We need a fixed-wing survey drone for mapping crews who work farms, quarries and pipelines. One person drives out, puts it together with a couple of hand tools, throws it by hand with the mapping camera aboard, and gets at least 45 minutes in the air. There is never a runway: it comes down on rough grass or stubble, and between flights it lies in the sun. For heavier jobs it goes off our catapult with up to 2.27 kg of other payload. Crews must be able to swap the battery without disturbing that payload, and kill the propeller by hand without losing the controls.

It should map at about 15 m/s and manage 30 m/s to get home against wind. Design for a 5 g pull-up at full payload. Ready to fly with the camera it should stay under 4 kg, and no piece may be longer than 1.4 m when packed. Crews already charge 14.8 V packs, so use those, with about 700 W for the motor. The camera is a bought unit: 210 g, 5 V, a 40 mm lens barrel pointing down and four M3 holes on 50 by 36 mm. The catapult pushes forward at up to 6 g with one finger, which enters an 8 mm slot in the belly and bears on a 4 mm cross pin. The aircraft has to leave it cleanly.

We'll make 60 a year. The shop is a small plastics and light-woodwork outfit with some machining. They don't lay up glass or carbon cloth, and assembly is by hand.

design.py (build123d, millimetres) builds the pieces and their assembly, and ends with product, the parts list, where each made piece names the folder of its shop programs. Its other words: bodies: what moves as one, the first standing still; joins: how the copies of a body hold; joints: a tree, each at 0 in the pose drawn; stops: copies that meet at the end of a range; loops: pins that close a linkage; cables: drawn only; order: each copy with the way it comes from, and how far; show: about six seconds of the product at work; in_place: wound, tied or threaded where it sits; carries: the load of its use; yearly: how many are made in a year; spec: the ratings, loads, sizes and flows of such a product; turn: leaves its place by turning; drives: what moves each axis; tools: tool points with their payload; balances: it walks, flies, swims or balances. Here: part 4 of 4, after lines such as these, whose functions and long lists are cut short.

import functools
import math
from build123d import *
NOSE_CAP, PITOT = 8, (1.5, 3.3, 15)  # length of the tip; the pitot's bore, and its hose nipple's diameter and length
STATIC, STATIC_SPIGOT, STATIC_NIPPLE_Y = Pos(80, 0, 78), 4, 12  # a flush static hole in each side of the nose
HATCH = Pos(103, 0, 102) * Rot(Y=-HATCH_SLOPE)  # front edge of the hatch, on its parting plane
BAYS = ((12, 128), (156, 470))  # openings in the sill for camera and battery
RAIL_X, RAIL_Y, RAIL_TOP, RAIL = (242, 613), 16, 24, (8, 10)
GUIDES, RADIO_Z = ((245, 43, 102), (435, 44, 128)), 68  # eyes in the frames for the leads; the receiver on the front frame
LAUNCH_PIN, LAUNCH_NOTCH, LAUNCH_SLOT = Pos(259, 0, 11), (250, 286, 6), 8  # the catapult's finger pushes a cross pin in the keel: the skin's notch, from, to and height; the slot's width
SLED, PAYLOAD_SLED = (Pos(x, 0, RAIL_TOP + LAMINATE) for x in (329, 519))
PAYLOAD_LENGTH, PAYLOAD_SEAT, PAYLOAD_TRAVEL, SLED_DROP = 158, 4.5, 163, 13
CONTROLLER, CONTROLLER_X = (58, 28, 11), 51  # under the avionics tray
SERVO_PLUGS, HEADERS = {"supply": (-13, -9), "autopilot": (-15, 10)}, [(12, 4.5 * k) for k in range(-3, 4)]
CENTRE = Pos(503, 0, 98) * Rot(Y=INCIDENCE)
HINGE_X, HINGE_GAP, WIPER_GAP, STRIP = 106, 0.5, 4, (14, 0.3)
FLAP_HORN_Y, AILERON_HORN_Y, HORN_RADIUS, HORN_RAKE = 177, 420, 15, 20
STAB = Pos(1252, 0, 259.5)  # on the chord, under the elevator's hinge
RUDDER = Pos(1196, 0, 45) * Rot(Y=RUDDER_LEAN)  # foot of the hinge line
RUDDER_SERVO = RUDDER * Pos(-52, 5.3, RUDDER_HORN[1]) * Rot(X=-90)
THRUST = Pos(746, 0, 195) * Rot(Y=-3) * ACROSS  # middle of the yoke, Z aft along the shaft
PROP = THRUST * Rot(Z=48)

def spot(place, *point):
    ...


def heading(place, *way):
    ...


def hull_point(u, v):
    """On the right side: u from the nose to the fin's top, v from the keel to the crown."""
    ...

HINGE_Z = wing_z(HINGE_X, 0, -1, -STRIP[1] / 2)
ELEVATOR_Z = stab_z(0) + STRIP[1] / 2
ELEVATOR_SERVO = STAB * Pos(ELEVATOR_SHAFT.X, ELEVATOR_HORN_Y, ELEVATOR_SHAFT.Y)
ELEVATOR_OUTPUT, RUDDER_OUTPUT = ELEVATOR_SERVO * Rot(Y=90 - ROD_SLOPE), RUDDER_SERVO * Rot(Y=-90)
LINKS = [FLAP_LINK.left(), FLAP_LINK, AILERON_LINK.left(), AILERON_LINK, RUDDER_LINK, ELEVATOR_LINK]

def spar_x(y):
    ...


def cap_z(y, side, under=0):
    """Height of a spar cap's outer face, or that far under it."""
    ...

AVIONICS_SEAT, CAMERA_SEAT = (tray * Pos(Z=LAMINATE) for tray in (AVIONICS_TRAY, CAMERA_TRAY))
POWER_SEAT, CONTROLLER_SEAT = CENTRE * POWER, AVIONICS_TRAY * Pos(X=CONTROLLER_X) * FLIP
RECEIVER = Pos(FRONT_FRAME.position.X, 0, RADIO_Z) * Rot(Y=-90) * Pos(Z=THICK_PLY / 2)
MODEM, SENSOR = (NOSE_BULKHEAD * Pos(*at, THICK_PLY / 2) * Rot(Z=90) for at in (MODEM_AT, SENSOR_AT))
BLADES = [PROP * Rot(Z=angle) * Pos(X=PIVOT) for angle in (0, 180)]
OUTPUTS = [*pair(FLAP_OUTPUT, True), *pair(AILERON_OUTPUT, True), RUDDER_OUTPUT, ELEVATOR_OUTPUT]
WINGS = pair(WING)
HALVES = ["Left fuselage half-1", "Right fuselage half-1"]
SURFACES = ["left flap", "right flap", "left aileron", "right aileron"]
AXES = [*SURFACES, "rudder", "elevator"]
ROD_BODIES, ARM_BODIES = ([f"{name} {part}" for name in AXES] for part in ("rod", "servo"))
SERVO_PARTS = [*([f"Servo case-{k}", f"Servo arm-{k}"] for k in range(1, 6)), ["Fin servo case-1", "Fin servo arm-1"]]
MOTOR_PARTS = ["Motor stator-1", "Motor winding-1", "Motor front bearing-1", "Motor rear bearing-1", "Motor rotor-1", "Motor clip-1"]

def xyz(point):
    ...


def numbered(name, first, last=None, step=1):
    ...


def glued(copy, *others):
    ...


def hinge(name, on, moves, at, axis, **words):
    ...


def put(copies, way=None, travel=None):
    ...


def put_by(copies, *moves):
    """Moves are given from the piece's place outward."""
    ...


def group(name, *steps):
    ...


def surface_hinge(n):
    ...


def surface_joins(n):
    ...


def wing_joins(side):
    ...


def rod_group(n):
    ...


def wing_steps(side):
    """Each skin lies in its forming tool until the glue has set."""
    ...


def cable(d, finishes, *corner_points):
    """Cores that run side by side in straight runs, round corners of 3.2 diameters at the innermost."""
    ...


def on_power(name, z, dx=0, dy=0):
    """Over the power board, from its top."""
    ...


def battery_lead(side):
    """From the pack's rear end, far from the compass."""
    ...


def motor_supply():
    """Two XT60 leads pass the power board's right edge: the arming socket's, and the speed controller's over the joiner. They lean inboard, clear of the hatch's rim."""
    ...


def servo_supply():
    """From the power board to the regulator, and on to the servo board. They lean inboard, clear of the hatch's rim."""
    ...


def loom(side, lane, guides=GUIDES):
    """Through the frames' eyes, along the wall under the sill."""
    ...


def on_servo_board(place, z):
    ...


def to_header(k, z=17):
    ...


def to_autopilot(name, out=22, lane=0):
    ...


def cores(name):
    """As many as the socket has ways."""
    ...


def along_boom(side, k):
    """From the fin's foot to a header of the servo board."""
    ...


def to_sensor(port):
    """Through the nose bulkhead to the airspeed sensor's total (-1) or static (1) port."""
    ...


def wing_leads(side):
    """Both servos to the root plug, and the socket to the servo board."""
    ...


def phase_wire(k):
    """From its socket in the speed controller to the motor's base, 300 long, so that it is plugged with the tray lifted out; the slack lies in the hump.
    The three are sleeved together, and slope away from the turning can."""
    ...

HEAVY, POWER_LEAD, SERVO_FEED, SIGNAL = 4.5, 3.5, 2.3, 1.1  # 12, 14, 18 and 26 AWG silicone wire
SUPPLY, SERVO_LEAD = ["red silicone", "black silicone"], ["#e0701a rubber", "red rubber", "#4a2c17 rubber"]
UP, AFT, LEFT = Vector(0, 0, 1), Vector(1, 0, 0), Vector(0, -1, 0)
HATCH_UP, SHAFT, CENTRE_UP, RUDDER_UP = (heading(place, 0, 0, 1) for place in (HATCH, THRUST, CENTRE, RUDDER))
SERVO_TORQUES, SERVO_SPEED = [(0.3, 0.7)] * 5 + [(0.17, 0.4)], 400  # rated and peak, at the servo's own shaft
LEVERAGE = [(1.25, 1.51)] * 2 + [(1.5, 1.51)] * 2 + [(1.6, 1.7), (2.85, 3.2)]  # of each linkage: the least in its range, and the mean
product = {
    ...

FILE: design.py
    "joins": [
        *glued(*HALVES),
        *(join for name in ("Nose cap", "Belly skid", "Nose bulkhead", "Front frame", "Mid frame", "Rear bulkhead", "Boom former", "Firewall", "Hatch sill", "Centre box",
                            "Window frame", "Fin post", "Fin plate", "Static port", "Launch block", "Nacelle collar", "Crown strip", "Boom liner", "Fin liner")
          for join in glued(f"{name}-1", *HALVES)),
        *glued("Launch block-1", "Front frame-1", "Rail-1", "Rail-2", "Launch pin-1"), *glued("Boom former-1", "Boom liner-1", "Fin liner-1"),
        *glued("Firewall-1", "Nacelle collar-1"), *glued("Fin post-1", "Fin plate-1"),
        *(join for rail in numbered("Rail", 1, 2) for join in glued(rail, "Front frame-1", "Mid frame-1", "Rear bulkhead-1", "Floor-1")),
        *glued("Hatch sill-1", "Nose bulkhead-1", "Front frame-1", "Mid frame-1", "Rear bulkhead-1", "Hatch gasket-1", "Anchor nut-1", "Satellite receiver-1"),
        *glued("Hatch-1", "Hatch rim-1", "Hatch former-1"), *glued("Hatch rim-1", "Hatch former-1"),
        *glued(HALVES[1], "Arming bezel-1", "Tail hatch frame-1"), *glued("Window frame-1", "Window pane-1"), *glued("Battery sled-1", "Battery pad-1"),
        ["Sled insert-1", "Battery sled-1", "press"], ["Sled insert-2", "Payload sled-1", "press"],
        ["Arming plug-1", "Arming socket-1", "press"],  # a hand pulls it: its sprung contacts hold it
        # These four are held by tape that peels off
        *glued("Nose bulkhead-1", "Airspeed sensor-1", "Telemetry modem-1"), *glued("Front frame-1", "Receiver-1"), *glued("Centre box-1", "Servo regulator-1"),
        *glued("Autopilot pad-1", "Avionics tray-1", "Autopilot-1"),
        *([strap_copy, held, "tie"] for strap_copy in numbered("Battery strap", 1, 2) for held in ("Battery-1", "Battery sled-1")),
        *(["Controller strap-1", held, "tie"] for held in ("Speed controller-1", "Avionics tray-1")),
        *glued("Rudder-1", "Rudder horn-1"),
        *glued("Stabiliser skin-1", "Stabiliser skin-2", "Elevator hinge-1"), *glued("Elevator-1", "Elevator horn-1", "Elevator hinge-1"),
        *(join for skin in numbered("Stabiliser skin", 1, 2) for join in glued(skin, "Stabiliser rear spar-1", "Stabiliser block-1", "Stabiliser nose strip-1")),
        *(join for k in (1, 2) for join in glued(f"Stabiliser cap-{k}", f"Stabiliser skin-{k}", "Stabiliser spar-1", "Stabiliser block-1")),
        *glued("Stabiliser spar-1", "Stabiliser block-1"),
        *wing_joins(0), *wing_joins(1), *(join for n in range(4) for join in surface_joins(n)),
        *([f"Clevis pin-{k}", f"Clevis-{k}", "press"] for k in range(1, 11)),
    ],
    "joints": [
        *(hinge(name, "airframe", name, spot(WINGS[n % 2], HINGE_X, (2 * (n % 2) - 1) * (FLAP_HORN_Y, AILERON_HORN_Y)[n // 2], HINGE_Z), heading(WINGS[n % 2], 0, 1, 0),
                range=([-3, 60], [-20, 12])[n // 2], flexes=surface_hinge(n)) for n, name in enumerate(SURFACES)),
        hinge("elevator", "airframe", "elevator", spot(STAB, 0, 0, ELEVATOR_Z), (0, 1, 0), range=[-15, 15], flexes="Elevator hinge-1"),
        hinge("rudder", "airframe", "rudder", RUDDER.position, RUDDER_UP, range=[-25, 25]),
        hinge("propeller", "airframe", "propeller", THRUST.position, -SHAFT),
        *(hinge(name, "propeller", name, blade.position, heading(blade, 0, -1, 0), range=[-1, 91], holds_by="load") for name, blade in zip(("upper blade", "lower blade"), BLADES)),
        *(hinge(name, "airframe", name, output.position, heading(output, 0, 1, 0)) for name, output in zip(ARM_BODIES, OUTPUTS)),
        *(hinge(name, on, name, link.pins[0], link.axis) for name, on, link in zip(ROD_BODIES, ARM_BODIES, LINKS)),
    ],
    "stops": [{"joint": name, "at": end, "between": [f"Blade-{k}", "Yoke-1"]} for k, name in ((1, "upper blade"), (2, "lower blade")) for end in (-1, 91)],
    "loops": [{"between": [name, to], "at": xyz(link.pins[1]), "axis": xyz(link.axis)} for name, to, link in zip(ROD_BODIES, AXES, LINKS)],
    "drives": [
        *({"joint": name, "by": parts, "rated": round(rated * least, 3), "peak": round(peak * least, 3), "speed": round(SERVO_SPEED / mean)}
          for name, parts, (rated, peak), (least, mean) in zip(AXES, SERVO_PARTS, SERVO_TORQUES, LEVERAGE)),
        {"joint": "propeller", "by": ["Motor stator-1", "Motor rotor-1"], "rated": 0.4, "peak": 0.55, "speed": 72000},
    ],
    "tools": [{"on": "Payload sled-1", "at": xyz(spot(PAYLOAD_SLED, 0, 0, PAYLOAD_SEAT)), "payload_kg": 2.27}],
    # The lasting weight of that payload and the battery; their 5 g pull-out stands under loads
    "carries": [{"on": ["Payload sled-1"], "newtons": 23}, {"on": ["Battery sled-1"], "newtons": 7}],
    "balances": True,
    # 14.8 V battery, 8 Ah, 120 A, protected at 100 A: XT60 to the power board and its shunt. All loads at their peak take 58 A.
    # 14.8 V motor rail, 46 A in the climb, and 52 A on a full pack until the autopilot caps it: 60 A fuse, XT60 to the arming plug (the stop: pulling it cuts the motor),
    # XT60 to the 60 A speed controller, three phase wires on 4 mm plugs.
    # 6 V servo rail, 10 A: 7 A fuse, XT30 to the regulator, XT30 to the servo board, whose headers feed the six servos (1.5 A each at most, stalled).
    # 5 V flight rail, 0.9 A: 2 A fuse and converter U2 to the autopilot, which feeds modem, receiver, satellite receiver and airspeed sensor.
    # 5 V camera rail, 0.8 A: 0.5 A fuse and converter U1, so that a short there leaves the controls alone.
    # Eight cores take the autopilot's seven pulses and ground to the servo board: six servos, and throttle and brake for the speed controller.
    # Hoses join the airspeed sensor to the pitot bore in the nose cap and to the static port.
    "cables": [core for lead in (
        battery_lead(1), battery_lead(-1), *motor_supply(), *(phase_wire(k) for k in (-1, 0, 1)), *servo_supply(),
        cable(SIGNAL, cores("power"), on_power("autopilot", 4), on_power("autopilot", 13), spot(CENTRE, -22, 34, 46), *to_autopilot("power", 12)),
        cable(SIGNAL, SUPPLY, on_power("camera", 4), on_power("camera", 18), spot(CENTRE, -40, 40, 44), *loom(1, 1)[::-1], (229, 36, 65), (229, 12, 65), spot(CAMERA_SEAT, 30, 12, 14)),
        cable(SIGNAL, cores("camera"), spot(CAMERA_SEAT, 30, -12, 28), (227, -12, 79), (227, -36, 79), *loom(-1, -1), *to_autopilot("camera", lane=-1)),
        cable(SIGNAL, cores("modem"), spot(MODEM, 0, 26, 5), spot(MODEM, 0, 33, 5), (150, -38, 88), *loom(-1, 0), *to_autopilot("modem")),
        cable(SIGNAL, cores("receiver"), spot(RECEIVER, 0, -17, 4), spot(RECEIVER, 0, -43, 4), *loom(-1, 1), *to_autopilot("receiver", lane=1)),
        cable(SIGNAL, cores("satellite"), spot(HATCH, BAYS[1][0], 0, 2), spot(HATCH, BAYS[1][0] + 8, 0, 2), spot(HATCH, BAYS[1][0] + 12, 36, -9), (330, 44, 116),
              *loom(1, 0, GUIDES[1:]), *to_autopilot("satellite")),
        cable(SIGNAL, cores("airspeed"), spot(SENSOR, 0, 0, 8), spot(SENSOR, 0, 0, 20), (140, 32, 84), *loom(1, -1), *to_autopilot("airspeed", lane=-1)),
        cable(SIGNAL, cores("controls"), on_servo_board(SERVO_PLUGS["autopilot"], 4), on_servo_board(SERVO_PLUGS["autopilot"], 18),
              to_autopilot("controls", 13)[0] + CENTRE_UP * 17, *to_autopilot("controls", 13)),
        cable(2, ["black rubber"], spot(MODEM, 0, -26, 5), spot(MODEM, 0, -34, 5), spot(MODEM, -28, -29, 1), spot(MODEM, -48, -14, 1)),  # the modem's antenna, taped to the bulkhead
        cable(SIGNAL, ["black rubber"], spot(RECEIVER, 0, 17, 2), spot(RECEIVER, 0, 44, 2), (239, 38, 30)),  # the receiver's, taped to the wall
        *wing_leads(0), *wing_leads(1),
        cable(SIGNAL, SERVO_LEAD, spot(RUDDER_SERVO, -24, -8, 0), spot(RUDDER_SERVO, -45, -8, 0), *along_boom(1, 3)),
        cable(SIGNAL, SERVO_LEAD, spot(ELEVATOR_SERVO, -12, -19, -4), spot(ELEVATOR_SERVO, -12, -19, -16), (1095, -4, 80), *along_boom(-1, 2)),
        cable(SIGNAL, SERVO_LEAD[::2], spot(CONTROLLER_SEAT, CONTROLLER[0] / 2, -11, 4), spot(CONTROLLER_SEAT, CONTROLLER[0] / 2 + 6, -11, 4), (589, 4.5, 145), *to_header(4)),
        cable(4, ["clear silicone"], (NOSE_CAP + PITOT[2] - 5, 0, hull_point(0, 0.5).Z), (40, 0, hull_point(0, 0.5).Z), (68, 0, 46), *to_sensor(-1)),
        cable(4, ["clear silicone"], spot(STATIC, 0, STATIC_NIPPLE_Y, 5 - PITOT[2]), spot(STATIC, 0, STATIC_NIPPLE_Y, -25), *to_sensor(1)[1:]),
    ) for core in lead],
    # Set screws and the motor's, camera's, socket's and stabiliser's screws go in with thread-locking compound.
    "order": [
        put(HALVES[1]),  # it lies in its forming tool; what is bonded in finds its place in the routed openings
        put(["Arming bezel-1", "Tail hatch frame-1", "Static port-1"], LEFT, 80),
        group("ladder", put("Front frame-1"), put(numbered("Rail", 1, 2), AFT, 30),
              group("launch block", put("Launch block-1"), put("Launch pin-1", LEFT, 25)), put("@launch block", -UP, 30),
              put("Mid frame-1", AFT, 190), put("Rear bulkhead-1", AFT, 30), put("Floor-1", UP, 20),
              put("Hatch sill-1", HATCH_UP, 120), put("Anchor nut-1", -HATCH_UP, 15), put("Nose bulkhead-1", heading(HATCH, -1, 0, 0), 20),
              put("Airspeed sensor-1", heading(HATCH, 1, 0, 0), 20)),
        put("@ladder", LEFT, 130),
        group("window", put("Window frame-1"), put("Window pane-1", UP, 40)),
        put("@window", LEFT, 90),
        group("centre box", put("Centre box-1"), put("Lock stud-1", -LEFT, 30), put("Lock stud-2", LEFT, 30)),
        put("@centre box", LEFT, 170),
        group("firewall", put("Nacelle collar-1"), put("Firewall-1", -SHAFT, 10)),
        put("@firewall", LEFT, 60),
        group("fin post", put("Fin post-1"), put("Fin plate-1", UP, 10)),
        put("@fin post", LEFT, 40),
        put(["Crown strip-1", "Boom former-1", "Nose cap-1"], LEFT, 60), put(["Boom liner-1", "Fin liner-1"], LEFT, 60),
        put(HALVES[0], LEFT, 130),
        put("Belly skid-1", -UP, 20),
        put("Wing socket-1", LEFT, 20), put("Wing socket-2", -LEFT, 20),
        put(["Left root fairing-1", "Left scoop-1"], LEFT, 40), put(["Right root fairing-1", "Right scoop-1"], -LEFT, 40),
        group("rudder", put("Rudder-1"), put("Rudder horn-1", -LEFT, 20)),
        put("@rudder", heading(RUDDER, 1, 0, 0), 80), put("Rudder pin-1", -RUDDER_UP, 190), put("Heel screw-1", -RUDDER_UP, 15),
        put(SERVO_PARTS[4], -LEFT, 30), put(numbered("Servo screw", 9, 10), -LEFT, 20),
        rod_group(4), put("@rudder rod", -LEFT, 15), put(numbered("Clevis pin", 9, 10), RUDDER_UP, 10),
        put("Tail hatch-1", -LEFT, 20), put(numbered("Servo screw", 29, 31), -LEFT, 15),
        put(SERVO_PARTS[5], -LEFT, 30), put(numbered("Servo screw", 11, 12), -LEFT, 20),
        put(["Hatch gasket-1", "Satellite receiver-1"], HATCH_UP, 100),
        group("motor", put(MOTOR_PARTS), put("Prop adapter-1", SHAFT, 20), put(numbered("Set screw", 1, 2), heading(PROP, 1, 0, 0), 10)),
        put_by("@motor", SHAFT * -190, UP * 80),
        put(numbered("Motor screw", 1, 4), SHAFT, 50),
        put_by("Telemetry modem-1", AFT * 20, UP * 130), put_by("Receiver-1", AFT * -25, UP * 130),
        put_by("Servo regulator-1", CENTRE_UP * 12, LEFT * -20, UP * 100),
        group("avionics", put("Avionics tray-1"), put("Speed controller-1", -CENTRE_UP, 15), {**put("Controller strap-1"), "in_place": "tied"},
              put(numbered("Board spacer", 1, 4), CENTRE_UP, 10), put("Servo board-1", CENTRE_UP, 10), put(numbered("Board screw", 1, 4), CENTRE_UP, 15),
              put(numbered("Board nut", 1, 4), -CENTRE_UP, 15), put("Autopilot pad-1", CENTRE_UP, 15), put("Autopilot-1", CENTRE_UP, 25)),
        put_by("@avionics", CENTRE_UP * 6, heading(CENTRE, -18, 0, 0), UP * 120), put(numbered("Tray screw", 1, 4), CENTRE_UP, 110),
        put_by("Arming socket-1", LEFT * 20, AFT * -80, UP * 150), put(numbered("Socket screw", 1, 2), -LEFT, 15),
        put("Power board-1", CENTRE_UP, 110), put(numbered("Tray screw", 5, 8), CENTRE_UP, 110),
        put(numbered("Camera damper", 1, 4), UP, 130),
        group("camera", put("Camera tray-1"), put("Camera-1", UP, 35), put(numbered("Camera screw", 1, 4), -UP, 10)),
        put("@camera", UP, 150), put(numbered("Camera damper", 5, 8), UP, 130), put(numbered("Camera washer", 1, 4), UP, 130), put(numbered("Tray screw", 9, 12), UP, 130),
        put("Joiner-1", -LEFT, 260),
        wing_steps(0), put("@left wing", LEFT, 130),
        wing_steps(1), put("@right wing", -LEFT, 130),
        put(numbered("Lock screw", 1, 2), -CENTRE_UP, 15),
        group("payload", put("Payload sled-1"), put("Sled insert-2", UP, 10)),
        put_by("@payload", AFT * -PAYLOAD_TRAVEL, UP * 170), put("Wave washer-2", UP, 130), put("Sled screw-2", UP, 130),
        group("battery", put("Battery sled-1"), put("Sled insert-1", UP, 10), put("Battery pad-1", UP, 30), put("Battery-1", UP, 30),
              {**put(numbered("Battery strap", 1, 2)), "in_place": "tied"}),
        put_by("@battery", AFT * SLED_DROP, UP * 170), put("Wave washer-1", UP, 130), put("Sled screw-1", UP, 130),
        group("stabiliser", put("Stabiliser skin-2"), put("Stabiliser cap-2", UP, 15), put(["Stabiliser spar-1", "Stabiliser rear spar-1", "Stabiliser nose strip-1"], UP, 15),
              put("Stabiliser block-1", UP, 15), put("Stabiliser cap-1", UP, 15), put("Stabiliser skin-1", UP, 15),
              group("elevator", put("Elevator-1"), put("Elevator horn-1", -UP, 20)), put("@elevator", AFT, 20), put("Elevator hinge-1", UP, 10)),
        put("@stabiliser", UP, 30), put(numbered("Stabiliser screw", 1, 2), UP, 25),
        rod_group(5), put("@elevator rod", heading(ELEVATOR_OUTPUT, 1, 0, 0), 12),
        group("propeller", put("Yoke-1"), *(step for k, blade in enumerate(BLADES, 1) for step in (
            put(f"Blade-{k}", heading(blade, 1, 0, 0), 20), put(f"Blade screw-{k}", heading(blade, 0, 1, 0), 25), put(f"Blade nut-{k}", heading(blade, 0, -1, 0), 10)))),
        put("@propeller", SHAFT, 30), put("Spinner-1", SHAFT, 20), put(["Set screw-3", "Spinner screw-1"], heading(PROP, 0, 1, 0), 15),
        group("hatch", put("Hatch-1"), put("Hatch former-1", -HATCH_UP, 70), put("Hatch rim-1", -HATCH_UP, 20)),
        {**put_by("@hatch", heading(HATCH * Rot(Y=-10), 12, 0, 0), UP * 120), "turn": {"at": xyz(spot(HATCH, 0, 0, 22)), "axis": [0, -1, 0], "angle": 10}},
        put("Latch screw-1", HATCH_UP, 60),
        put("Arming plug-1", -LEFT, 15),
    ],
    "show": [
        {"move": {"propeller": 1080, "left flap": 15, "right flap": 15, "elevator": -12}, "seconds": 1.2},
        {"move": {"propeller": 2520, "left flap": 0, "right flap": 0, "elevator": 0, "left aileron": 12, "right aileron": -20, "rudder": 22}, "seconds": 1.2, "steady": True},
        {"move": {"propeller": 3960, "left aileron": -20, "right aileron": 12, "rudder": -22}, "seconds": 1.2, "steady": True},
        {"move": {"propeller": 5040, "left aileron": 0, "right aileron": 0, "rudder": 0, "elevator": 12}, "seconds": 1.2},
        {"move": {"left flap": 60, "right flap": 60, "left aileron": -20, "right aileron": -20, "elevator": -10, "upper blade": 88, "lower blade": 88}, "seconds": 1.4},
    ],
    "spec": {"grams": 3290, "size": [1282, 2300, None], "volts": 14.8, "watts": 700,
             "loads": [load for side, sign in enumerate((-1, 1)) for load in (
                 {"on": f"Upper cap-{side + 1}", "newtons": 131, "way": [0, 0, -1], "at": xyz(spot(WINGS[side], spar_x(490), sign * 490, cap_z(490, 1)))},
                 {"on": f"Rail-{side + 1}", "newtons": 74, "way": [0, 0, -1], "at": [PAYLOAD_SLED.position.X, sign * RAIL_Y, RAIL_TOP]})]
             + [{"on": "Launch pin-1", "newtons": 330, "way": [-1, 0, 0], "at": xyz(LAUNCH_PIN.position)}]},  # the catapult, at 6 g
}
